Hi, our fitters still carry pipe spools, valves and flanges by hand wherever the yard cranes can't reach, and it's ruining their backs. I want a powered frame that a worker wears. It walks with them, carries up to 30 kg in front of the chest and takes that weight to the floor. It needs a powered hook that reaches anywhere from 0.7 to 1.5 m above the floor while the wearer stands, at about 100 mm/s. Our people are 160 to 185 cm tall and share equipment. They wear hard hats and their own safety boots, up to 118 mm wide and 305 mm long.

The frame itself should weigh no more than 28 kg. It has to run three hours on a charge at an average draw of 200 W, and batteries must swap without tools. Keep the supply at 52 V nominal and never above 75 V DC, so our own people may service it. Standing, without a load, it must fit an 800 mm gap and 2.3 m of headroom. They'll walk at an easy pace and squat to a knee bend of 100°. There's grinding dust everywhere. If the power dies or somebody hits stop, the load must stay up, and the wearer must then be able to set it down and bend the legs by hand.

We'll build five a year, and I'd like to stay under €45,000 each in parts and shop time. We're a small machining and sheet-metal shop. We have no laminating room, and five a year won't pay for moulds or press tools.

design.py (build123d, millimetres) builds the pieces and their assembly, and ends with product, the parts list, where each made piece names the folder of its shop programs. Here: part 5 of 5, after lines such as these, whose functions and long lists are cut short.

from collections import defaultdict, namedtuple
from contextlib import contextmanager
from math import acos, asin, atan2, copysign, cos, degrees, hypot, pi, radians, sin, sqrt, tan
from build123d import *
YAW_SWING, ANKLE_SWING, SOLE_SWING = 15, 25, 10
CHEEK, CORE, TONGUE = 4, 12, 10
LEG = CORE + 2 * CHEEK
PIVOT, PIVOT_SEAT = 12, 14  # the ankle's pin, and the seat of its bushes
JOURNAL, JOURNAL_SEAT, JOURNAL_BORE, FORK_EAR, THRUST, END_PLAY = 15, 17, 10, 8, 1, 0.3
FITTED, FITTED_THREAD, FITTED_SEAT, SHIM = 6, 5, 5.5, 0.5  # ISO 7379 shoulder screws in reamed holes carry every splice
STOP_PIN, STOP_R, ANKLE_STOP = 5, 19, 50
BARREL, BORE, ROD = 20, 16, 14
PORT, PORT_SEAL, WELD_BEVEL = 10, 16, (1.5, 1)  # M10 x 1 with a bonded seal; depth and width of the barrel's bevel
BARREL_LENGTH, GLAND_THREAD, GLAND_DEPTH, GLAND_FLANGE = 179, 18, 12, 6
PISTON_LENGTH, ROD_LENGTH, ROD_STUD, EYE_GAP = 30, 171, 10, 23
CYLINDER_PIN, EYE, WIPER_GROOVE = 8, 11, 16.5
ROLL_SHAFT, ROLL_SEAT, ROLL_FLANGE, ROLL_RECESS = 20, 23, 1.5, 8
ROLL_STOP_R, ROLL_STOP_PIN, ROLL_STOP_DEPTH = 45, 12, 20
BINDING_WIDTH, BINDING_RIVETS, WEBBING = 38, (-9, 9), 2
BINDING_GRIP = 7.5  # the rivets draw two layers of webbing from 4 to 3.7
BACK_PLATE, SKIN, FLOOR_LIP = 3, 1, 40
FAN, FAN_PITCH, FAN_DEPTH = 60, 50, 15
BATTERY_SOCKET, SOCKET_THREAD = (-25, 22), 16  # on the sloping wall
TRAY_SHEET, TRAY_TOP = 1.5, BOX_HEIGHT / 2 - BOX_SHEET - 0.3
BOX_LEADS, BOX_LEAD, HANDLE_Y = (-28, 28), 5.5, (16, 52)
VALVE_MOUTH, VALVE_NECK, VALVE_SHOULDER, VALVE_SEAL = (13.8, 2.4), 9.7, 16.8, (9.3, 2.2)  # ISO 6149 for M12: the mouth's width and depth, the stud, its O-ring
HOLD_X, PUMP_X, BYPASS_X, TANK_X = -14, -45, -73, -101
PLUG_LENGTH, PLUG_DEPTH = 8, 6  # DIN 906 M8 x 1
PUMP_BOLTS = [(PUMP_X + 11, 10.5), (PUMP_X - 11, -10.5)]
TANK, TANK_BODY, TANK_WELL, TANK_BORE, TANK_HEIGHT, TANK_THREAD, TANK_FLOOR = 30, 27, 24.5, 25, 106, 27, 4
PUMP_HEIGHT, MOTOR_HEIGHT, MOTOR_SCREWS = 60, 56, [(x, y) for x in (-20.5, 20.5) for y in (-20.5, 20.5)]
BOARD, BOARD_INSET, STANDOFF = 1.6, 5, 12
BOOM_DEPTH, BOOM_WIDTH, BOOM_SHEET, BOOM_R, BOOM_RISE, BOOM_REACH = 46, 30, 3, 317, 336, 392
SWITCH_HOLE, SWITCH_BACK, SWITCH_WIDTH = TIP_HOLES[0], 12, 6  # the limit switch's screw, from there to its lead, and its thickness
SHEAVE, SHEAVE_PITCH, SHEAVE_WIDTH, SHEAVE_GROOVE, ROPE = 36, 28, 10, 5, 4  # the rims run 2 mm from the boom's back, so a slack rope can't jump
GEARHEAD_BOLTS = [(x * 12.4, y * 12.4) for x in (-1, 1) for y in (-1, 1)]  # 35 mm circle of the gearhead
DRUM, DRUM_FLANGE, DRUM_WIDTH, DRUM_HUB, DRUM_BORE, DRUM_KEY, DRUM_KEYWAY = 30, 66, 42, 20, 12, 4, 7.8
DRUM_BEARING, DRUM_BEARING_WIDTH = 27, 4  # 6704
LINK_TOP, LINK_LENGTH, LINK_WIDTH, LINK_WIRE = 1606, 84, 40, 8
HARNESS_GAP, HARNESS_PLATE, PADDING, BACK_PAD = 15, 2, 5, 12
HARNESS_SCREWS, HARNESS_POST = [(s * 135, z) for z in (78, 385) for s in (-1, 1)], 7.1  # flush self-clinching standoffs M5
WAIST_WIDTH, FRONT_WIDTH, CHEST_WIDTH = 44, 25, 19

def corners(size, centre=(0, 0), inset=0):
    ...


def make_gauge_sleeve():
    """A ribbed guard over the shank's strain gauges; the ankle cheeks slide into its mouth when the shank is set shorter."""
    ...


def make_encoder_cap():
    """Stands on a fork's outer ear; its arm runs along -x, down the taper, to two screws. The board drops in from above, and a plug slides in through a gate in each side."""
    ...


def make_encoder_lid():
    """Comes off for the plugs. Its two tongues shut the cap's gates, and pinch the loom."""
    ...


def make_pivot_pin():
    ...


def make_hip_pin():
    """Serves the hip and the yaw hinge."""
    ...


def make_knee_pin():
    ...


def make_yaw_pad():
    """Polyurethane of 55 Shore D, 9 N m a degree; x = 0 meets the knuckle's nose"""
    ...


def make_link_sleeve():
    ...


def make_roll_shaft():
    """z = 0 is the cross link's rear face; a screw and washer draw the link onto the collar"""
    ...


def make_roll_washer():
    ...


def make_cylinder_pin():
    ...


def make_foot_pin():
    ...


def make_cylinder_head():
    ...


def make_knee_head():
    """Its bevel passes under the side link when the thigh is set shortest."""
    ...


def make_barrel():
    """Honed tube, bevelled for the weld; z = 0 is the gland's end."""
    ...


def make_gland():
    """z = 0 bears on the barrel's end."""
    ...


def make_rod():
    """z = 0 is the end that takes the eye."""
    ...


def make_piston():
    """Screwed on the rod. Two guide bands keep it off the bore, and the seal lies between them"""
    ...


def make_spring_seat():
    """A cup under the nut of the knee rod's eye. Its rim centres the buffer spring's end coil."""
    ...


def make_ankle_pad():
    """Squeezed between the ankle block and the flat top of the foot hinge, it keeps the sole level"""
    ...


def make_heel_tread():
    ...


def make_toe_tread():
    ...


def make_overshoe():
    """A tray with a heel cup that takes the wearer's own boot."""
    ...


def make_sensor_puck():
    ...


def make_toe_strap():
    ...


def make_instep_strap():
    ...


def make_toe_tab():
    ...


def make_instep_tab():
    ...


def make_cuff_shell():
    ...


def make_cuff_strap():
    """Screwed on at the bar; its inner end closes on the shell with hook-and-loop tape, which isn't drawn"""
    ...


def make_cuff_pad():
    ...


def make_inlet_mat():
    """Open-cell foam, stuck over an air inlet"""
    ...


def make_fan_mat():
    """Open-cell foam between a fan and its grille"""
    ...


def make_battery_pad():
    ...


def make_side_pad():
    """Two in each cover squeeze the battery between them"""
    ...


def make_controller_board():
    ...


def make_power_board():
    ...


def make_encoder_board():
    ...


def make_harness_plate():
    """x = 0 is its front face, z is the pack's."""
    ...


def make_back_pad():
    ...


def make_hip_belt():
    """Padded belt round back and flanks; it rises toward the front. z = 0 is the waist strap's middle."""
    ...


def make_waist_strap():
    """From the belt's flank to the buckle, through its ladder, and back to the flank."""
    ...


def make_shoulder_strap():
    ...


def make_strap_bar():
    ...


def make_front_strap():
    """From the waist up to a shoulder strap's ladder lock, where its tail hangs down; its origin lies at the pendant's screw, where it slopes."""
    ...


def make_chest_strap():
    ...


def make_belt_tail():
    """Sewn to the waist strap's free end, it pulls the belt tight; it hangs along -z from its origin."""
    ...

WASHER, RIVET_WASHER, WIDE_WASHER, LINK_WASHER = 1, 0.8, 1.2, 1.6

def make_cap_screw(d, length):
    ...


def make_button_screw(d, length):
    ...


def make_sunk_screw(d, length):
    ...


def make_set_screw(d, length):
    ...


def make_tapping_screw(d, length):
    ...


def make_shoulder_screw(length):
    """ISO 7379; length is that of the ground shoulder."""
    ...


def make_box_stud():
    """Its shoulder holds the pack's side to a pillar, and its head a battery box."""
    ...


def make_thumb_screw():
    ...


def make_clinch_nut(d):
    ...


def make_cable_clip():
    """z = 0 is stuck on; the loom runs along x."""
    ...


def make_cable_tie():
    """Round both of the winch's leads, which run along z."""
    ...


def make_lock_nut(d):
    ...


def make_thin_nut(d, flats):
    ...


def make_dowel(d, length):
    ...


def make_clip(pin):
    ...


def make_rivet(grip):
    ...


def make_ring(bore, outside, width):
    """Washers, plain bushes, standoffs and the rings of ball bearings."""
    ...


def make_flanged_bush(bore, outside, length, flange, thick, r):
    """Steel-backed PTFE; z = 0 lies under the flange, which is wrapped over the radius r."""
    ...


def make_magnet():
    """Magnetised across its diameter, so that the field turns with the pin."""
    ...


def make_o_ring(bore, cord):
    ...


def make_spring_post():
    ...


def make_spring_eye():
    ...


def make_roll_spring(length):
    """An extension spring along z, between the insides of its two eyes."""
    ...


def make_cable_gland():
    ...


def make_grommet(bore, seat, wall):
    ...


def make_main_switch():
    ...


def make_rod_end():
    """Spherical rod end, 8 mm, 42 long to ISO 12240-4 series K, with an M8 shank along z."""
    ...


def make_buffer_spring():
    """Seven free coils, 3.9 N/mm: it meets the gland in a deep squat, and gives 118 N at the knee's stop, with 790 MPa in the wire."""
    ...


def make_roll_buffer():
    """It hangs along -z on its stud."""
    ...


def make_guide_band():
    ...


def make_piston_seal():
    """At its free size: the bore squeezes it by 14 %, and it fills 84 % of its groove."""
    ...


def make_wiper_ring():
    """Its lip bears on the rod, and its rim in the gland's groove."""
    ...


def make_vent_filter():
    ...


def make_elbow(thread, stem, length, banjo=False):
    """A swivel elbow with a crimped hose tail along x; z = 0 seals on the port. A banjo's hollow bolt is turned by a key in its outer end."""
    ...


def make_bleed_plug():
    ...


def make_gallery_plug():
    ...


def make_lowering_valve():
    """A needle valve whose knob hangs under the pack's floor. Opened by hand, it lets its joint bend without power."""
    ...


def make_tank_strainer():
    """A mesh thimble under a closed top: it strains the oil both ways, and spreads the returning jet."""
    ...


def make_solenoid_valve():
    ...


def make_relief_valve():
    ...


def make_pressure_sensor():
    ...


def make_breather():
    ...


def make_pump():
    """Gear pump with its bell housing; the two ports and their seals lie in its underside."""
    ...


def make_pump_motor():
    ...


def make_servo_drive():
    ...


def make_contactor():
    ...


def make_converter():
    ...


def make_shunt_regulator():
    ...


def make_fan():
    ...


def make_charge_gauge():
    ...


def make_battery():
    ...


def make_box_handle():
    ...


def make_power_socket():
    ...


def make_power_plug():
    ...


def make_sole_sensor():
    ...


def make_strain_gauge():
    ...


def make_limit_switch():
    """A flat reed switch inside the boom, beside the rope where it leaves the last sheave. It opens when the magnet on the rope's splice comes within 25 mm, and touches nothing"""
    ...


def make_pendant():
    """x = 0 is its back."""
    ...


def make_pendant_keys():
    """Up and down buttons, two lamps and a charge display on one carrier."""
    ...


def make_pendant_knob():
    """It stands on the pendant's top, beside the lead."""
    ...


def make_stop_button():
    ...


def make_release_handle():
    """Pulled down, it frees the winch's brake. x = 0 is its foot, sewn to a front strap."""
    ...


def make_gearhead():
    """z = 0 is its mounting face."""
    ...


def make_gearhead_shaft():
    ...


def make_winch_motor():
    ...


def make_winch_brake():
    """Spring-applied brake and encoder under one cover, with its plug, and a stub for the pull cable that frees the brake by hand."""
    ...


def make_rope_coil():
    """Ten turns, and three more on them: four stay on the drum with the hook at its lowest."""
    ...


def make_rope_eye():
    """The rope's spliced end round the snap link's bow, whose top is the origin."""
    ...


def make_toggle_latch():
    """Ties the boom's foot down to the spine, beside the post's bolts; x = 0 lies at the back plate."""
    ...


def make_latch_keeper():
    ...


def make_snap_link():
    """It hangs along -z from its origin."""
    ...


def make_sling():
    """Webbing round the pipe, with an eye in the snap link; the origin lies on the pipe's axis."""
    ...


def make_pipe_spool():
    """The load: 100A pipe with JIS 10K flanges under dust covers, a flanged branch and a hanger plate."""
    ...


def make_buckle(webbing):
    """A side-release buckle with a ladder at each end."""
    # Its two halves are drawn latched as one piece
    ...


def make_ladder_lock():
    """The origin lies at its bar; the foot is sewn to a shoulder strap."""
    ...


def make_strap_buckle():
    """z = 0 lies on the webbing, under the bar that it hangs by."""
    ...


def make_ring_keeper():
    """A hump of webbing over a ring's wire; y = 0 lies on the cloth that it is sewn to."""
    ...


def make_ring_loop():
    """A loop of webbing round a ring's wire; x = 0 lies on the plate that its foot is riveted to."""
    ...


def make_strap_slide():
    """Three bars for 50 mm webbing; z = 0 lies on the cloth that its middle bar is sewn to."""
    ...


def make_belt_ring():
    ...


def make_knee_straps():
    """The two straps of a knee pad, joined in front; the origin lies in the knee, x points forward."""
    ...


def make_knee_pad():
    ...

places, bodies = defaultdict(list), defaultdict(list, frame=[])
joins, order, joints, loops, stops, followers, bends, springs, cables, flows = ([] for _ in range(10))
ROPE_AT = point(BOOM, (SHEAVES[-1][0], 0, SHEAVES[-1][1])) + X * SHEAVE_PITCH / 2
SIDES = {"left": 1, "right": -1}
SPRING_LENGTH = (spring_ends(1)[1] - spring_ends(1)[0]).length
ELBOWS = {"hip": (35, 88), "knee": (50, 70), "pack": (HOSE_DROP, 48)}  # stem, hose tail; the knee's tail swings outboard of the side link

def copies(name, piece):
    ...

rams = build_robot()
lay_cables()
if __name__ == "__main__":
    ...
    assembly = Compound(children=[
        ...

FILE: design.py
        *copies("Pivot pin", make_pivot_pin()),  # Pivot pin
        *copies("Hip pin", make_hip_pin()),  # Hip pin
        *copies("Knee pin", make_knee_pin()),  # Knee pin
        *copies("Roll shaft", make_roll_shaft()),  # Roll shaft
        *copies("Roll washer", make_roll_washer()),  # Roll washer
        *copies("Spring seat", make_spring_seat()),  # Spring seat
        *copies("Cylinder pin", make_cylinder_pin()),  # Cylinder pin
        *copies("Foot pin", make_foot_pin()),  # Foot pin
        *copies("Link sleeve", make_link_sleeve()),  # Link sleeve
        *copies("Cylinder head", make_cylinder_head()),  # Cylinder head
        *copies("Knee head", make_knee_head()),  # Knee head
        *copies("Barrel", make_barrel()),  # Barrel
        *copies("Gland", make_gland()),  # Gland
        *copies("Rod", make_rod()),  # Rod
        *copies("Piston", make_piston()),  # Piston
        *copies("Encoder cap", make_encoder_cap()),  # Encoder cap
        *copies("Encoder lid", make_encoder_lid()),  # Encoder lid
        *copies("Gauge sleeve", make_gauge_sleeve()),  # Gauge sleeve
        *copies("Overshoe", make_overshoe()),  # Overshoe
        *copies("Heel tread", make_heel_tread()),  # Heel tread
        *copies("Toe tread", make_toe_tread()),  # Toe tread
        *copies("Ankle pad", make_ankle_pad()),  # Ankle pad
        *copies("Yaw pad", make_yaw_pad()),  # Yaw pad
        *copies("Sensor puck", make_sensor_puck()),  # Sensor puck
        *copies("Cuff shell", make_cuff_shell()),  # Cuff shell
        *copies("Harness plate", make_harness_plate()),  # Harness plate
        *copies("Toe strap", make_toe_strap()),  # Toe strap
        *copies("Instep strap", make_instep_strap()),  # Instep strap
        *copies("Toe tab", make_toe_tab()),  # Toe tab
        *copies("Instep tab", make_instep_tab()),  # Instep tab
        *copies("Cuff strap", make_cuff_strap()),  # Cuff strap
        *copies("Waist strap", make_waist_strap()),  # Waist strap
        *copies("Front strap", make_front_strap()),  # Front strap
        *copies("Chest strap", make_chest_strap()),  # Chest strap
        *copies("Belt tail", make_belt_tail()),  # Belt tail
        *copies("Shoulder strap", make_shoulder_strap()),  # Shoulder strap
        *copies("Strap bar", make_strap_bar()),  # Strap bar
        *copies("Hip belt", make_hip_belt()),  # Hip belt
        *copies("Cuff pad", make_cuff_pad()),  # Cuff pad
        *copies("Back pad", make_back_pad()),  # Back pad
        *copies("Battery pad", make_battery_pad()),  # Battery pad
        *copies("Side pad", make_side_pad()),  # Side pad
        *copies("Inlet mat", make_inlet_mat()),  # Inlet mat
        *copies("Fan mat", make_fan_mat()),  # Fan mat
        *copies("Controller board", make_controller_board()),  # Controller board
        *copies("Power board", make_power_board()),  # Power board
        *copies("Encoder board", make_encoder_board()),  # Encoder board
        *copies("Pivot bush", make_flanged_bush(PIVOT, PIVOT_SEAT, 4.95, 20, 0.95, 1)),  # Pivot bush

        *copies("Journal bush", make_ring(JOURNAL, JOURNAL_SEAT, FORK_EAR)),  # Journal bush
        *copies("Roll bush", make_flanged_bush(ROLL_SHAFT, ROLL_SEAT, 16.5, 30, ROLL_FLANGE, 1.5)),  # Roll bush
        *copies("Thrust washer", make_ring(JOURNAL + 0.2, 26, THRUST)),  # Thrust washer
        *copies("Eye bush", make_ring(CYLINDER_PIN, CYLINDER_PIN + 2, TONGUE)),  # Eye bush
        *copies("Stop pin", make_dowel(STOP_PIN, LEG)),  # Stop pin
        *copies("Roll stop", make_dowel(ROLL_STOP_PIN, 45)),  # Roll stop
        *copies("Washer M5", make_ring(5.3, 10, WASHER)),  # Washer M5
        *copies("Washer M4", make_ring(4.3, 9, RIVET_WASHER)),  # Washer M4
        *copies("Washer M8", make_ring(8.4, 16, LINK_WASHER)),  # Washer M8
        *copies("Wide washer", make_ring(5.3, 15, WIDE_WASHER)),  # Wide washer
        *copies("Shim", make_ring(FITTED, 12, SHIM)),  # Shim
        *copies("Tank seal", make_o_ring(12, 1.5)),  # Tank seal
        *copies("Cap seal", make_o_ring(22.5, 1.5)),  # Cap seal
        *copies("Valve seal", make_o_ring(*VALVE_SEAL)),  # Valve seal
        *copies("Clip 6", make_clip(8)),  # Clip 6
        *copies("Magnet", make_magnet()),  # Magnet
        *copies("Piston seal", make_piston_seal()),  # Piston seal
        *copies("Guide band", make_guide_band()),  # Guide band
        *copies("Vent filter", make_vent_filter()),  # Vent filter
        *copies("Wiper ring", make_wiper_ring()),  # Wiper ring
        *copies("Sheave bearing inner", make_ring(6, 10.2, 6)),  # Sheave bearing inner
        *copies("Sheave bearing outer", make_ring(10.6, 19, 6)),  # Sheave bearing outer
        *copies("Drum bearing inner", make_ring(DRUM_HUB, 23.3, DRUM_BEARING_WIDTH)),  # Drum bearing inner
        *copies("Drum bearing outer", make_ring(23.7, DRUM_BEARING, DRUM_BEARING_WIDTH)),  # Drum bearing outer
        *copies("Standoff", make_ring(3, 4.2, STANDOFF)),  # Standoff
        *copies("Harness standoff", make_ring(5, HARNESS_POST, BACK_PLATE + HARNESS_GAP)),  # Harness standoff
        *copies("Rivet", make_rivet(5)),  # Rivet
        *copies("Belt stud", make_rivet(WEBBING + PADDING)),  # Belt stud
        *copies("Long rivet", make_rivet(BINDING_GRIP)),  # Long rivet
        *copies("Short rivet", make_rivet(HARNESS_PLATE + WEBBING)),  # Short rivet
        *copies("Harness rivet", make_rivet(HARNESS_PLATE + PADDING)),  # Harness rivet
        *copies("Cable gland", make_cable_gland()),  # Cable gland
        *copies("Gland nut", make_thin_nut(12, 18)),  # Gland nut
        *copies("Socket nut", make_thin_nut(SOCKET_THREAD, 24)),  # Socket nut
        *copies("Clinch nut M3", make_clinch_nut(3)),  # Clinch nut M3
        *copies("Clinch nut M4", make_clinch_nut(4)),  # Clinch nut M4
        *copies("Box stud", make_box_stud()),  # Box stud
        *copies("Thumb screw", make_thumb_screw()),  # Thumb screw
        *copies("Cable clip", make_cable_clip()),  # Cable clip
        *copies("Eye nut", make_thin_nut(8, 13)),  # Eye nut
        *copies("Main switch", make_main_switch()),  # Main switch
        *copies("Grommet", make_grommet(BOX_LEAD, 12.3, TRAY_SHEET)),  # Grommet
        *copies("Boom grommet", make_grommet(5, 8, BOOM_SHEET)),  # Boom grommet
        *copies("Rod end", make_rod_end()),  # Rod end
        *copies("Buffer spring", make_buffer_spring()),  # Buffer spring
        *copies("Buffer washer", make_ring(ROD + 0.2, BARREL, WASHER)),  # Buffer washer
        *copies("Roll buffer", make_roll_buffer()),  # Roll buffer
        *copies("Roll spring", make_roll_spring(SPRING_LENGTH)),  # Roll spring
        *copies("Spring post", make_spring_post()),  # Spring post
        *copies("Spring eye", make_spring_eye()),  # Spring eye
        *copies("Hip elbow", make_elbow(PORT, *ELBOWS["hip"])),  # Hip elbow
        *copies("Knee elbow", make_elbow(PORT, *ELBOWS["knee"])),  # Knee elbow
        *copies("Pack elbow", make_elbow(8, *ELBOWS["pack"], banjo=True)),  # Pack elbow
        *copies("Bleed plug", make_bleed_plug()),  # Bleed plug
        *copies("Gallery plug", make_gallery_plug()),  # Gallery plug
        *copies("Holding valve", make_solenoid_valve()),  # Holding valve
        *copies("Bypass valve", make_solenoid_valve()),  # Bypass valve
        *copies("Relief valve", make_relief_valve()),  # Relief valve
        *copies("Lowering valve", make_lowering_valve()),  # Lowering valve
        *copies("Tank strainer", make_tank_strainer()),  # Tank strainer
        *copies("Pressure sensor", make_pressure_sensor()),  # Pressure sensor
        *copies("Breather", make_breather()),  # Breather
        *copies("Pump", make_pump()),  # Pump
        *copies("Pump motor", make_pump_motor()),  # Pump motor
        *copies("Servo drive", make_servo_drive()),  # Servo drive
        *copies("Winch drive", make_servo_drive()),  # Winch drive
        *copies("Contactor", make_contactor()),  # Contactor
        *copies("Converter", make_converter()),  # Converter
        *copies("Shunt regulator", make_shunt_regulator()),  # Shunt regulator
        *copies("Fan", make_fan()),  # Fan
        *copies("Charge gauge", make_charge_gauge()),  # Charge gauge
        *copies("Battery", make_battery()),  # Battery
        *copies("Box handle", make_box_handle()),  # Box handle
        *copies("Power socket", make_power_socket()),  # Power socket
        *copies("Power plug", make_power_plug()),  # Power plug
        *copies("Sole sensor", make_sole_sensor()),  # Sole sensor
        *copies("Strain gauge", make_strain_gauge()),  # Strain gauge
        *copies("Limit switch", make_limit_switch()),  # Limit switch
        *copies("Pendant", make_pendant()),  # Pendant
        *copies("Pendant keys", make_pendant_keys()),  # Pendant keys
        *copies("Pendant knob", make_pendant_knob()),  # Pendant knob
        *copies("Stop button", make_stop_button()),  # Stop button
        *copies("Release handle", make_release_handle()),  # Release handle
        *copies("Gearhead", make_gearhead()),  # Gearhead
        *copies("Gearhead shaft", make_gearhead_shaft()),  # Gearhead shaft
        *copies("Winch motor", make_winch_motor()),  # Winch motor
        *copies("Winch brake", make_winch_brake()),  # Winch brake
        *copies("Rope coil", make_rope_coil()),  # Rope coil
        *copies("Rope eye", make_rope_eye()),  # Rope eye
        *copies("Rope magnet", make_ring(ROPE + 0.1, 10, 5)),  # Rope magnet
        *copies("Toggle latch", make_toggle_latch()),  # Toggle latch
        *copies("Latch keeper", make_latch_keeper()),  # Latch keeper
        *copies("Snap link", make_snap_link()),  # Snap link
        *copies("Sling", make_sling()),  # Sling
        *copies("Pipe spool", make_pipe_spool()),  # Pipe spool
        *copies("Waist buckle", make_buckle(WAIST_WIDTH)),  # Waist buckle
        *copies("Chest buckle", make_buckle(CHEST_WIDTH)),  # Chest buckle
        *copies("Ladder lock", make_ladder_lock()),  # Ladder lock
        *copies("Strap buckle", make_strap_buckle()),  # Strap buckle
        *copies("Belt ring", make_belt_ring()),  # Belt ring
        *copies("Ring keeper", make_ring_keeper()),  # Ring keeper
        *copies("Back ring", make_belt_ring()),  # Back ring
        *copies("Ring loop", make_ring_loop()),  # Ring loop
        *copies("Strap slide", make_strap_slide()),  # Strap slide
        *copies("Cable tie", make_cable_tie()),  # Cable tie
        *copies("Knee straps", make_knee_straps()),  # Knee straps
        *copies("Knee pad", make_knee_pad()),  # Knee pad
        *copies("Bright screw M6x40", make_button_screw(6, 40)),  # Bright screw M6x40
        *copies("Bright screw M5x10", make_button_screw(5, 10)),  # Bright screw M5x10
        *copies("Button screw M3x5", make_button_screw(3, 5)),  # Button screw M3x5
        *copies("Button screw M3x6", make_button_screw(3, 6)),  # Button screw M3x6
        *copies("Button screw M4x8", make_button_screw(4, 8)),  # Button screw M4x8
        *copies("Button screw M4x10", make_button_screw(4, 10)),  # Button screw M4x10
        *copies("Button screw M4x14", make_button_screw(4, 14)),  # Button screw M4x14
        *copies("Button screw M4x20", make_button_screw(4, 20)),  # Button screw M4x20
        *copies("Button screw M5x10", make_button_screw(5, 10)),  # Button screw M5x10
        *copies("Button screw M5x14", make_button_screw(5, 14)),  # Button screw M5x14
        *copies("Button screw M5x16", make_button_screw(5, 16)),  # Button screw M5x16
        *copies("Button screw M5x20", make_button_screw(5, 20)),  # Button screw M5x20
        *copies("Button screw M5x30", make_button_screw(5, 30)),  # Button screw M5x30
        *copies("Button screw M6x12", make_button_screw(6, 12)),  # Button screw M6x12
        *copies("Button screw M6x25", make_button_screw(6, 25)),  # Button screw M6x25
        *copies("Button screw M8x16", make_button_screw(8, 16)),  # Button screw M8x16
        *copies("Button screw M8x30", make_button_screw(8, 30)),  # Button screw M8x30
        *copies("Button screw M8x40", make_button_screw(8, 40)),  # Button screw M8x40
        *copies("Cap screw M3x10", make_cap_screw(3, 10)),  # Cap screw M3x10
        *copies("Cap screw M4x25", make_cap_screw(4, 25)),  # Cap screw M4x25
        *copies("Cap screw M4x40", make_cap_screw(4, 40)),  # Cap screw M4x40
        *copies("Cap screw M5x25", make_cap_screw(5, 25)),  # Cap screw M5x25
        *copies("Cap screw M8x50", make_cap_screw(8, 50)),  # Cap screw M8x50
        *copies("Lock nut M4", make_lock_nut(4)),  # Lock nut M4
        *copies("Lock nut M5", make_lock_nut(5)),  # Lock nut M5
        *copies("Lock nut M6", make_lock_nut(6)),  # Lock nut M6
        *copies("Set screw M5x12", make_set_screw(5, 12)),  # Set screw M5x12
        *copies("Shoulder screw 6x20", make_shoulder_screw(20)),  # Shoulder screw 6x20
        *copies("Shoulder screw 6x25", make_shoulder_screw(25)),  # Shoulder screw 6x25
        *copies("Sunk screw M4x8", make_sunk_screw(4, 8)),  # Sunk screw M4x8
        *copies("Bright sunk screw M3x6", make_sunk_screw(3, 6)),  # Bright sunk screw M3x6
        *copies("Tapping screw 2.2x6.5", make_tapping_screw(2.2, 6.5)),  # Tapping screw 2.2x6.5
    ])

    HARD_ALLOY, ALLOY, SHEET_ALLOY = "aluminium 7075-T6", "aluminium 6061-T6", "aluminium 5052-H32"
    BLACK, TAN, PACK_GREY, CLOTH = "#28292c anodised", "#c9a98a anodised", "#3c3d46 paint", "#1b1b1d fabric"
    WINCH_SET = "gear motor 48 V 150 W, planetary gearbox 113:1 15 N m, with encoder and spring-applied brake 24 V with hand release by pull cable"
    PENDANT = "pendant station with up and down buttons and latching stop button, 24 V"
    RING_TAB = "welded ring 4 x 30 in a webbing tab"
    RING_LOOP = "welded ring 4 x 30 in a rivet-on webbing loop"
    SLING = "webbing sling 40 mm with screw-gate snap link, 500 kg"
    KNEE_PAD = "knee pad with two straps"
    FASTENERS = {"Cap screw": "ISO4762", "Button screw": "ISO7380", "Bright screw": "ISO7380", "Sunk screw": "ISO10642", "Bright sunk screw": "ISO10642", "Set screw": "ISO4026", "Tapping screw": "TAPPING", "Lock nut": "ISO10511"}

    def made(folder, material, finish, **more):
        return {"folder": folder, "material": material, "finish": finish, **more}

    def bought(what, finish=None, material=None, grams=None, **more):
        return {key: value for key, value in dict(bought=what, finish=finish, material=material, grams=grams, **more).items() if value}

    def thread(male, d, pitch, start, end, at=(0, 0)):
        return {"male": male, "d": d, "pitch": pitch, "from": [*at, start], "to": [*at, end]}

    def fastener(name):
        kind, size = name.rsplit(" ", 1)
        return bought(f"{FASTENERS[kind]} {size}", "stainless steel" if kind.startswith(("Bright", "Tapping")) else "blackened steel")

    def stance(left, right):
        """Hip and knee angles of both legs, with the soles kept level."""
        return {f"{name} {joint}": angle for name, (hip, knee) in zip(SIDES, (left, right)) for joint, angle in (("hip roll", 0), ("hip yaw", 0), ("hip", hip), ("knee", knee), ("ankle", max(-ANKLE_SWING, min(ANKLE_SWING, hip - knee))))}

    product = {
        "name": "Worn shipyard lifting frame",
        "yearly": 5,
        "pieces": {
            "Hip fork": made("hip_fork", HARD_ALLOY, BLACK),
            "Thigh cheek": made("thigh_cheek", HARD_ALLOY, BLACK),
            "Knee tongue": made("knee_tongue", HARD_ALLOY, BLACK),
            "Knee fork": made("knee_fork", HARD_ALLOY, BLACK),
            "Ankle cheek": made("ankle_cheek", HARD_ALLOY, BLACK),
            "Cylinder lug": made("cylinder_lug", HARD_ALLOY, BLACK),
            "Knee clevis": made("knee_clevis", HARD_ALLOY, BLACK),
            "Hip bracket": made("hip_bracket", HARD_ALLOY, BLACK),
            "Side link": made("side_link", HARD_ALLOY, BLACK),
            "Cross link": made("cross_link", HARD_ALLOY, BLACK),
            "Ankle block": made("ankle_block", HARD_ALLOY, BLACK),
            "Foot hinge": made("foot_hinge", HARD_ALLOY, BLACK),
            "Pelvis beam": made("pelvis_beam", HARD_ALLOY, BLACK),
            "Roll bridge": made("roll_bridge", HARD_ALLOY, BLACK),
            "Spine": made("spine", HARD_ALLOY, BLACK),
            "Sole plate": made("sole_plate", HARD_ALLOY, BLACK),
            "Motor plate": made("motor_plate", HARD_ALLOY, BLACK),
            "Bearing plate": made("bearing_plate", HARD_ALLOY, BLACK),
            "Back plate": made("back_plate", ALLOY, BLACK),
            "Post": made("post", ALLOY, BLACK),
            "Drum": made("drum", ALLOY, BLACK),
            "Ankle spacer": made("ankle_spacer", ALLOY, BLACK),
            "Cuff carrier": made("cuff_carrier", ALLOY, "aluminium"),
            "Pillar": made("pillar", ALLOY, "aluminium"),
            "Manifold": made("manifold", ALLOY, "aluminium"),
            "Sheave": made("sheave", ALLOY, "aluminium"),
            "Sheave spacer": made("sheave_spacer", ALLOY, "aluminium"),
            "Pin cap": made("pin_cap", ALLOY, "aluminium"),
            "Boom tip": made("boom_tip", ALLOY, "aluminium"),
            "Boom side": made("boom_side", ALLOY, "#28292c paint"),
            "Boom back": made("boom_back", ALLOY, "#28292c paint"),
            "Boom belly": made("boom_belly", ALLOY, "#28292c paint"),
            "Boom foot": made("boom_foot", ALLOY, "#28292c paint"),
            "Boom mount": made("boom_mount", ALLOY, TAN),
            "Root block": made("root_block", ALLOY, TAN),
            "Reservoir": made("reservoir", ALLOY, "aluminium", threads=[thread(True, 12, 1, -2, -8), thread(False, TANK_THREAD, 1, TANK_HEIGHT, TANK_HEIGHT - 8)]),
            "Reservoir cap": made("reservoir_cap", ALLOY, "aluminium", threads=[thread(True, TANK_THREAD, 1, -2, -7)]),
            "Pack shell": made("pack_shell", SHEET_ALLOY, PACK_GREY),
            "Pack floor": made("pack_floor", SHEET_ALLOY, PACK_GREY),
            "Rear cover": made("rear_cover", SHEET_ALLOY, PACK_GREY),
            "Rating plate": made("rating_plate", SHEET_ALLOY, "aluminium"),
            "Box bezel": made("box_bezel", SHEET_ALLOY, "aluminium"),
            "Battery tray": made("battery_tray", SHEET_ALLOY, "aluminium"),
            "Battery cover": made("battery_cover", "galvanised steel DX51D", "zinc steel"),
            "Pivot pin": made("pivot_pin", "case-hardening steel 16MnCr5", "steel"),
            "Hip pin": made("hip_pin", "case-hardening steel 16MnCr5", "steel"),
            "Knee pin": made("knee_pin", "case-hardening steel 16MnCr5", "steel"),
            "Roll shaft": made("roll_shaft", "alloy steel 42CrMo4", "blackened steel"),
            "Roll washer": made("roll_washer", "stainless steel 303", "stainless steel"),
            "Spring seat": made("spring_seat", "stainless steel 303", "stainless steel"),
            "Cylinder pin": made("cylinder_pin", "alloy steel 42CrMo4", "nickel"),
            "Foot pin": made("foot_pin", "alloy steel 42CrMo4", "nickel"),
            "Link sleeve": made("link_sleeve", "alloy steel 42CrMo4", "blackened steel"),
            "Cylinder head": made("cylinder_head", "structural steel S355", "nickel"),
            "Knee head": made("knee_head", "structural steel S355", "nickel"),
            "Barrel": made("barrel", "structural steel S355", "nickel", threads=[thread(False, GLAND_THREAD, 1, 0, GLAND_DEPTH + 1)]),
            "Gland": made("gland", "phosphor bronze", "nickel", threads=[thread(True, GLAND_THREAD, 1, 2, GLAND_DEPTH)]),
            "Rod": made("rod", "steel C45", "chrome", threads=[thread(True, 8, 1.25, ROD_LENGTH + 2, ROD_LENGTH + ROD_STUD)]),
            "Piston": made("piston", "phosphor bronze", "bronze", threads=[thread(False, 8, 1.25, 0, ROD_STUD + 1)]),
            "Encoder cap": made("encoder_cap", "PA12", "black plastic"),
            "Encoder lid": made("encoder_lid", "PA12", "black plastic"),
            "Gauge sleeve": made("gauge_sleeve", "PA12", "#3a3b3d plastic"),
            "Overshoe": made("overshoe", "PA12", "#4a4b4d plastic"),
            "Heel tread": made("heel_tread", "rubber NR", "black rubber"),
            "Toe tread": made("toe_tread", "rubber NR", "black rubber"),
            "Ankle pad": made("ankle_pad", "rubber NR", "black rubber"),
            "Yaw pad": made("yaw_pad", "TPU", "black rubber"),
            "Sensor puck": made("sensor_puck", "rubber NR", "black rubber"),
            "Cuff shell": made("cuff_shell", "ABS", "black plastic"),
            "Harness plate": made("harness_plate", ALLOY, BLACK),
            "Toe strap": made("toe_strap", "fabric", CLOTH),
            "Instep strap": made("instep_strap", "fabric", CLOTH),
            "Toe tab": made("toe_tab", "fabric", CLOTH),
            "Instep tab": made("instep_tab", "fabric", CLOTH),
            "Cuff strap": made("cuff_strap", "fabric", CLOTH),
            "Waist strap": made("waist_strap", "fabric", CLOTH),
            "Front strap": made("front_strap", "fabric", CLOTH),
            "Chest strap": made("chest_strap", "fabric", CLOTH),
            "Belt tail": made("belt_tail", "fabric", CLOTH),
            "Shoulder strap": made("shoulder_strap", "fabric", CLOTH),
            "Strap bar": made("strap_bar", "fabric", CLOTH),
            "Hip belt": made("hip_belt", "fabric", CLOTH),
            "Cuff pad": made("cuff_pad", "foam", CLOTH),
            "Back pad": made("back_pad", "foam", CLOTH),
            "Battery pad": made("battery_pad", "foam", CLOTH),
            "Side pad": made("side_pad", "foam", CLOTH),
            "Inlet mat": made("inlet_mat", "foam", CLOTH),
            "Fan mat": made("fan_mat", "foam", CLOTH),
            "Controller board": made("controller_board", "FR4", "green plastic"),
            "Power board": made("power_board", "FR4", "green plastic"),
            "Encoder board": made("encoder_board", "FR4", "green plastic"),
            "Pivot bush": bought("flanged bush 12x14x5, steel-backed PTFE", "steel", "bronze", 2),
            "Journal bush": bought("plain bush 15x17x8, steel-backed PTFE", "steel", "bronze", 3),
            "Roll bush": bought("flanged bush 20x23x16.5, steel-backed PTFE", "steel", "bronze", 16),
            "Thrust washer": bought("thrust washer 15 x 26 x 1, steel-backed PTFE", "steel", "bronze", 2.5),
            "Eye bush": bought("plain bush 8x10x10, steel-backed PTFE", "steel", "bronze", 2),
            "Stop pin": bought("hardened dowel ISO 8734 5 x 20", "steel", "bearing steel 100Cr6", 3),
            "Roll stop": bought("hardened dowel ISO 8734 12 x 45", "steel", "bearing steel 100Cr6", 40),
            "Washer M5": bought("ISO7089 M5"),
            "Washer M4": bought("ISO7089 M4"),
            "Washer M8": bought("ISO7089 M8", "blackened steel"),
            "Wide washer": bought("large washer ISO 7093 M5, 15 x 1.2", "blackened steel", "steel", 1.5),
            "Shim": bought("shim washer DIN 988 6 x 12 x 0.5", "blackened steel", "steel", 0.3),
            "Tank seal": bought("ORING 12x1.5"),
            "Cap seal": bought("ORING 22.5x1.5"),
            "Valve seal": bought("ORING 9.3x2.2"),
            "Clip 6": bought("DIN6799 6"),
            "Magnet": bought("encoder magnet 6 x 2.5, NdFeB N35H, diametrically magnetised", "nickel", "steel", 0.5),
            "Piston seal": bought("polyurethane piston seal 16 x 11 x 2.2 to ISO 7425-1, 250 bar", "#2a8f9c plastic", "rubber", 0.3),
            "Guide band": bought("split PTFE-bronze guide band 16 x 13 x 5.6", "#6b4a2b plastic", "PTFE", 1, flexible=True),
            "Vent filter": bought("sintered filter plug 3 mm", "bronze", "sintered bronze", 0.05),
            "Wiper ring": bought("nitrile wiper ring 14 x 16.5 x 1.6", "black rubber", "rubber", 0.1),
            "Sheave bearing inner": bought("BEARING 626"),
            "Sheave bearing outer": bought("BEARING 626"),
            "Drum bearing inner": bought("ball bearing 6704-2RS 20x27x4", "steel", "steel", 3),
            "Drum bearing outer": bought("ball bearing 6704-2RS 20x27x4", "steel", "steel", 3),
            "Standoff": bought("STANDOFF M3x12"),
            "Harness standoff": bought("STANDOFF M5x18"),
            "Rivet": bought("RIVET 4x5"),
            "Belt stud": bought("RIVET 4x7"),
            "Long rivet": bought("RIVET 4x7.5"),
            "Short rivet": bought("RIVET 4x4"),
            "Harness rivet": bought("RIVET 4x7"),
            "Cable gland": bought("GLAND M12"),
            "Gland nut": bought("ISO4035 M12x1.5"),
            "Socket nut": bought("ISO4035 M16x1.5"),
            "Clinch nut M3": bought("CLINCH M3"),
            "Clinch nut M4": bought("CLINCH M4"),
            "Box stud": bought("low-head shoulder screw 6 x 1.7, M4", "stainless steel", "steel", 2, threads=[thread(True, 4, 0.7, 0, -8)]),
            "Thumb screw": bought("knurled thumb screw M4 x 6", "blackened steel", "steel", 7, threads=[thread(True, 4, 0.7, 0, -6)]),
            "Cable clip": bought("adhesive cable clip 3.5 mm", "black plastic", "PA6", 0.5),
            **{f"Shoulder screw 6x{length}": bought(f"shoulder screw ISO 7379 6 x {length}, M5", "blackened steel", "steel", length / 4 + 3, threads=[thread(True, FITTED_THREAD, 0.8, -length, -length - 9.5)]) for length in (20, 25)},
            "Eye nut": bought("ISO4035 M8"),
            "Main switch": bought("SWITCH rocker"),
            "Grommet": bought("sealing rubber grommet 5.5 mm", "black rubber", "rubber", 1),
            "Boom grommet": bought("rubber grommet 5 mm", "black rubber", "rubber", 0.5),
            "Rod end": bought("rod end 8 mm, male M8, PTFE lined", "steel", "steel", 33, threads=[thread(True, 8, 1.25, 17, 42)]),
            "Buffer spring": bought("music wire compression spring 2 x 20 x 52, 9 coils, ends ground, 3.9 N/mm", "zinc steel", "spring steel", 12),
            "Buffer washer": bought("hardened shim washer DIN 988 14 x 20 x 1", "steel", "steel", 1.2),
            "Roll buffer": bought("polyurethane buffer 25 x 40, 90 Shore A, 190 N/mm, stud M6", "black rubber", "rubber", 28, threads=[thread(True, 6, 1, 0, 8)]),
            "Roll spring": bought("extension spring 1.6 x 11, 30 coils, free length 66", "stainless steel", "spring steel", 14, flexible=True),
            "Spring post": bought("spring anchor M4 with groove", "steel", "steel", 3, threads=[thread(True, 4, 0.7, 0, -9)]),
            "Spring eye": bought("spring anchor M4 with eye", "steel", "steel", 2, threads=[thread(True, 4, 0.7, 0, -6)]),
            "Hip elbow": bought("swivel elbow M10x1 with bonded seal and crimped DN4 hose tail, 350 bar", "zinc steel", "steel", 62, threads=[thread(True, 10, 1, 0, -6)]),
            "Knee elbow": bought("long swivel elbow M10x1 with bonded seal and crimped DN4 hose tail, 350 bar", "zinc steel", "steel", 68, threads=[thread(True, 10, 1, 0, -6)]),
            "Pack elbow": bought("extended banjo elbow M8x1 with socket-head bolt, seals and crimped DN4 hose tail, 350 bar", "zinc steel", "steel", 62, threads=[thread(True, 8, 1, 0, -6)]),
            "Bleed plug": bought("bleed plug M10x1 with bonded seal", "zinc steel", "steel", 6, threads=[thread(True, 10, 1, 0, -6)]),
            "Gallery plug": bought("sealing plug DIN 906 M8x1", "zinc steel", "steel", 2, threads=[thread(True, 8, 1, 0, -PLUG_DEPTH)]),
            "Holding valve": bought("solenoid poppet cartridge M12x1 with ISO 6149 shoulder, normally closed from nose to side, free flow the other way, 250 bar, 24 V 6 W", "black plastic", "steel", 85, threads=[thread(True, 12, 1, -3.6, -8.5)]),
            "Bypass valve": bought("solenoid poppet cartridge M12x1 with ISO 6149 shoulder, normally closed from nose to side, free flow the other way, 250 bar, 24 V 6 W", "black plastic", "steel", 85, threads=[thread(True, 12, 1, -3.6, -8.5)]),
            "Relief valve": bought("relief cartridge M12x1 with ISO 6149 shoulder, set to 175 bar", "zinc steel", "steel", 26, threads=[thread(True, 12, 1, -3.6, -8.5)]),
            "Lowering valve": bought("needle valve cartridge M8x1 with long stem and knob, 250 bar", "black plastic", "steel", 22, threads=[thread(True, 8, 1, 0, -5)]),
            "Tank strainer": bought("push-in mesh strainer 16 x 15, 60 um", "stainless steel", "steel", 3),
            "Pressure sensor": bought("pressure sensor M8x1, 250 bar, 5 V", "stainless steel", "steel", 18, threads=[thread(True, 8, 1, 0, -5.5)]),
            "Breather": bought("non-spill filter breather M5 with dipstick", "brass", "brass", 6, threads=[thread(True, 5, 0.8, 0, -5)]),
            "Pump": bought("reversible gear pump 0.25 cm3 210 bar 13000 rpm, with port seals, bell housing and coupling", "aluminium", "aluminium", 230, threads=[thread(False, 4, 0.7, 0, 12, (x - PUMP_X, y)) for x, y in PUMP_BOLTS] + [thread(False, 3, 0.5, PUMP_HEIGHT, PUMP_HEIGHT - 7, at) for at in MOTOR_SCREWS]),
            "Pump motor": bought("brushless servo motor 48 V 19 A 0.62 N m 12000 rpm, with Hall sensors", BLACK, "steel", 420),
            "Servo drive": bought("servo drive 80 V 20 A, 40 A peak, CANopen, with 24 V logic supply", "#8a1f1f paint", "aluminium", 95),
            "Winch drive": bought("servo drive 80 V 5 A with settable current limit, CANopen, with 24 V logic supply", "#8a1f1f paint", "aluminium", 80),
            "Contactor": bought("DC contactor 80 V 100 A with auxiliary contact, coil 24 V 2 W", "black plastic", "PA6", 180),
            "Converter": bought("DC converter 36-75 V to 24 V 100 W, with enable input", "aluminium", "aluminium", 90),
            "Shunt regulator": bought("self-powered shunt regulator 64 V, with its own resistor, 50 W on a plate and 250 W peak", "aluminium", "aluminium", 70),
            "Fan": bought("fan 60 x 15, 24 V 1.5 W", "black plastic", "PBT-GF30", 35, threads=[thread(False, 4, 0.7, 0, FAN_DEPTH, at) for at in corners((FAN_PITCH, FAN_PITCH))]),
            "Charge gauge": bought("snap-in LED charge gauge 24 V 0.3 W", "black plastic", "ABS", 10),
            "Battery": bought("lithium battery 25.9 V 15 Ah 8C with 100 A fuse, protection board, thermistor and leads", "#27458c plastic", "PVC", 2200),
            "Box handle": bought("bow handle 36 mm, M3", "chrome", "steel", 15, threads=[thread(False, 3, 0.5, 0, 8, (0, y - HANDLE_Y[0])) for y in HANDLE_Y]),
            "Power socket": bought("keyed 2-pole panel socket M16, 60 V 90 A", "chrome", "brass", 24, threads=[thread(True, SOCKET_THREAD, 1.5, 0, -12)]),
            "Power plug": bought("keyed 2-pole plug, 60 V 90 A", "#c0281e plastic", "PA6", 22),
            "Sole sensor": bought("thin force sensor 26 mm, 1 kN", "black plastic", "PET", 2),
            "Strain gauge": bought("strain gauge half bridge 350 ohm", "#c98a2b plastic", "PET", 0.2),
            "Limit switch": bought("flat reed limit switch 24 V 0.5 A, normally closed", "black plastic", "PA6", 8, threads=[{"male": False, "d": 5, "pitch": 0.8, "from": [0, SWITCH_WIDTH / 2, 0], "to": [0, -SWITCH_WIDTH / 2, 0]}]),
            "Pendant": bought(PENDANT, "#f0c419 plastic", "ABS", 130, threads=[{"male": False, "d": 4, "pitch": 0.7, "from": [0, 0, 30], "to": [9, 0, 30]}]),
            "Pendant keys": bought(PENDANT, "dark grey plastic", "ABS", 15),
            "Pendant knob": bought(PENDANT, "#c0281e plastic", "ABS", 2),
            "Stop button": bought(PENDANT, "#c0281e plastic", "ABS", 15),
            "Release handle": bought("pull cable 0.7 m with T-handle on a sew-on foot", "#f2621e plastic", "PA6", 60),
            "Gearhead": bought(WINCH_SET, "stainless steel", "steel", 400, threads=[thread(False, 4, 0.7, 0, 10, at) for at in GEARHEAD_BOLTS]),
            "Gearhead shaft": bought(WINCH_SET, "steel", "steel", 60),
            "Winch motor": bought(WINCH_SET, BLACK, "steel", 480),
            "Winch brake": bought(WINCH_SET, "aluminium", "aluminium", 150),
            "Rope coil": bought("braided polyethylene rope 4 mm, 12 kN", "#f2621e plastic", "HDPE", 22),
            "Rope eye": bought("spliced eye in braided polyethylene rope 4 mm", "#f2621e plastic", "fabric", 3),
            "Rope magnet": bought("plastic-cased ring magnet 10 x 4 x 5", "#f2621e plastic", "steel", 2),
            "Toggle latch": bought("toggle latch 50 mm with hook", "stainless steel", "steel", 30),
            "Latch keeper": bought("keeper plate 12 mm", "stainless steel", "steel", 7),
            "Snap link": bought(SLING, "stainless steel", "steel", 85),
            "Sling": bought(SLING, "#b9b7b0 plastic", "fabric", 60),
            "Pipe spool": bought("pipe spool 100A with JIS 10K flanges", "#b4b5b3 paint", "steel", 24000, prop=True),
            "Waist buckle": bought("side-release buckle 45 mm, adjustable at both ends", "black plastic", "acetal (POM)", 16),
            "Chest buckle": bought("side-release buckle 20 mm, adjustable at both ends", "black plastic", "acetal (POM)", 7),
            "Ladder lock": bought("sew-on ladder lock 25 mm", "black plastic", "acetal (POM)", 4),
            "Strap buckle": bought("ladder buckle 38 mm", "chrome", "zinc", 14),
            "Belt ring": bought(RING_TAB, "chrome", "steel", 10),
            "Ring keeper": bought(RING_TAB, CLOTH, "fabric", 1),
            "Back ring": bought(RING_LOOP, "chrome", "steel", 10),
            "Ring loop": bought(RING_LOOP, CLOTH, "fabric", 1),
            "Strap slide": bought("three-bar slide 50 mm", "black plastic", "acetal (POM)", 6),
            "Cable tie": bought("cable tie 3.6 mm", "black plastic", "PA6", 0.3),
            "Knee straps": bought(KNEE_PAD, CLOTH, "fabric", 40),
            "Knee pad": bought(KNEE_PAD, "#26262a plastic", "foam", 110),
            **{name: fastener(name) for name in places if name.rsplit(" ", 1)[0] in FASTENERS},
        },
        "bodies": dict(bodies),
        "joins": joins,  # every screw and threaded part without a lock nut goes in with thread locker, the oil plugs with sealant, the stop pins with retaining compound
        "joints": joints,
        "loops": loops,
        "stops": stops,
        # The ratio is that of the first layer; the turns at the top of a lift lie on a second and ask 6 N m in place of 5
        "couples": [{"follows": "hoist", "drive": "drum", "ratio": round(pi * (DRUM + ROPE) / 360, 4), "drum": "Drum-1"}],
        "followers": followers,
        "bends": bends,
        "springs": springs,
        # A motor's 0.62 N m on a 0.25 cm3 pump gives 13.2 MPa: 2.4 kN from a 16 mm piston after 250 N of seal and guide friction, and 3.3 kN at the relief setting.
        # The lever is 26 mm at the hip and 30 mm at the knee when standing, so 63 and 72 N m, and grows to 74 and 73 mm as they bend.
        # Late in a step, 8 degrees back, the hip has 18 mm and 43 N m, against the 41 N m that the rated load asks of one leg.
        # The winch's drive limits its current, and so the rope's pull to 530 N: a snagged load stalls it, with 155 MPa in the post.
        # The cylinders only push; the wearer bends the joint while the bypass valve is open. A rod's brake is its holding valve, which locks it against sinking
        "drives": [
            *({"joint": f"{joint} rod", "by": pair, "rated": 2400, "peak": 3300, "speed": 240, "brake": True} for joint, pair in rams.items()),
            {"joint": "drum", "by": ["Gearhead-1", "Gearhead shaft-1"], "rated": 15, "peak": 22, "speed": 370, "brake": True},
        ],
        "tools": [{"on": "Snap link-1", "at": [round(ROPE_AT.X), 0, LINK_TOP - LINK_LENGTH], "payload_kg": 30}],
        "balances": True,  # the wearer stands in it and keeps its balance
        # Rails: 52 V 85 A (four pumps of 19 A and the winch at once), from two fused 25.9 V 15 Ah batteries in series, switched by the contactor;
        #   24 V 4 A from the converter, on a fuse of its own, which the main switch enables; 5 V 0.5 A and 3.3 V 0.3 A on the controller.
        # Drives (5): their logic takes 12.5 W from the 24 V rail, by the four-core CAN lead, so they answer with the 52 V rail dead. That rail's 47 ohm precharge then fills only
        #   capacitors: for one second, through a slow 315 mA fuse. The contactor closes once the drives report nine tenths of the battery's voltage.
        # Pump motors (4): a drive each, fed by two 3.3 mm2 wires behind a 30 A fuse; three 2.1 mm2 phase wires and a Hall lead. Winch motor: its drive on 7.5 A, and a 6 mm lead with the Hall cores.
        # Holding and bypass valves (8), winch brake, precharge relay, contactor coil and fans (4): low-side switches of the controller on 24 V.
        # Hip and knee encoders (4), shank gauges (2 bridges) and sole sensors (4): controller inputs, by the eight-core loom of each leg, which plugs through both encoders.
        # Pressure sensors (4): analogue inputs on 5 V. Winch encoder and limit switch: inputs, by the grey lead. Charge gauge: 24 V and a PWM output.
        # Pendant: up and down are inputs. Its stop button opens the 24 V feed of contactor, brake and all eight valves, and the precharge's earth, so the motors die, every valve shuts
        #   and the load stays up, whatever the processor or a MOSFET does. The controller reads the stop line and the contactor's auxiliary contact, and restarts only on both keys.
        # Without any power, the four lowering valves under the pack let the legs bend, and the brake's pull cable sets the load down: the motor then feeds the shunt regulator
        #   on its drive's supply terminals, which holds the rail at 64 V, and so 30 kg at 0.16 m/s with 34 W.
        "cables": cables,
        "order": order,
        "show": [
            {"move": {"drum": 2000, **stance((30, 55), (30, 55))}, "seconds": 1.6},
            {"move": {"drum": -400, **stance((0, 0), (0, 0))}, "seconds": 1.6},
            {"move": stance((55, 70), (-8, 4)), "seconds": 1},
            {"move": stance((-8, 4), (55, 70)), "seconds": 1.2},
            {"move": {"drum": 0, **stance((0, 0), (0, 0))}, "seconds": 1},
        ],
        "spec": {"grams": 28000, "volts": 52, "watts": 200, "run_hours": 3, "flows": flows},
    }
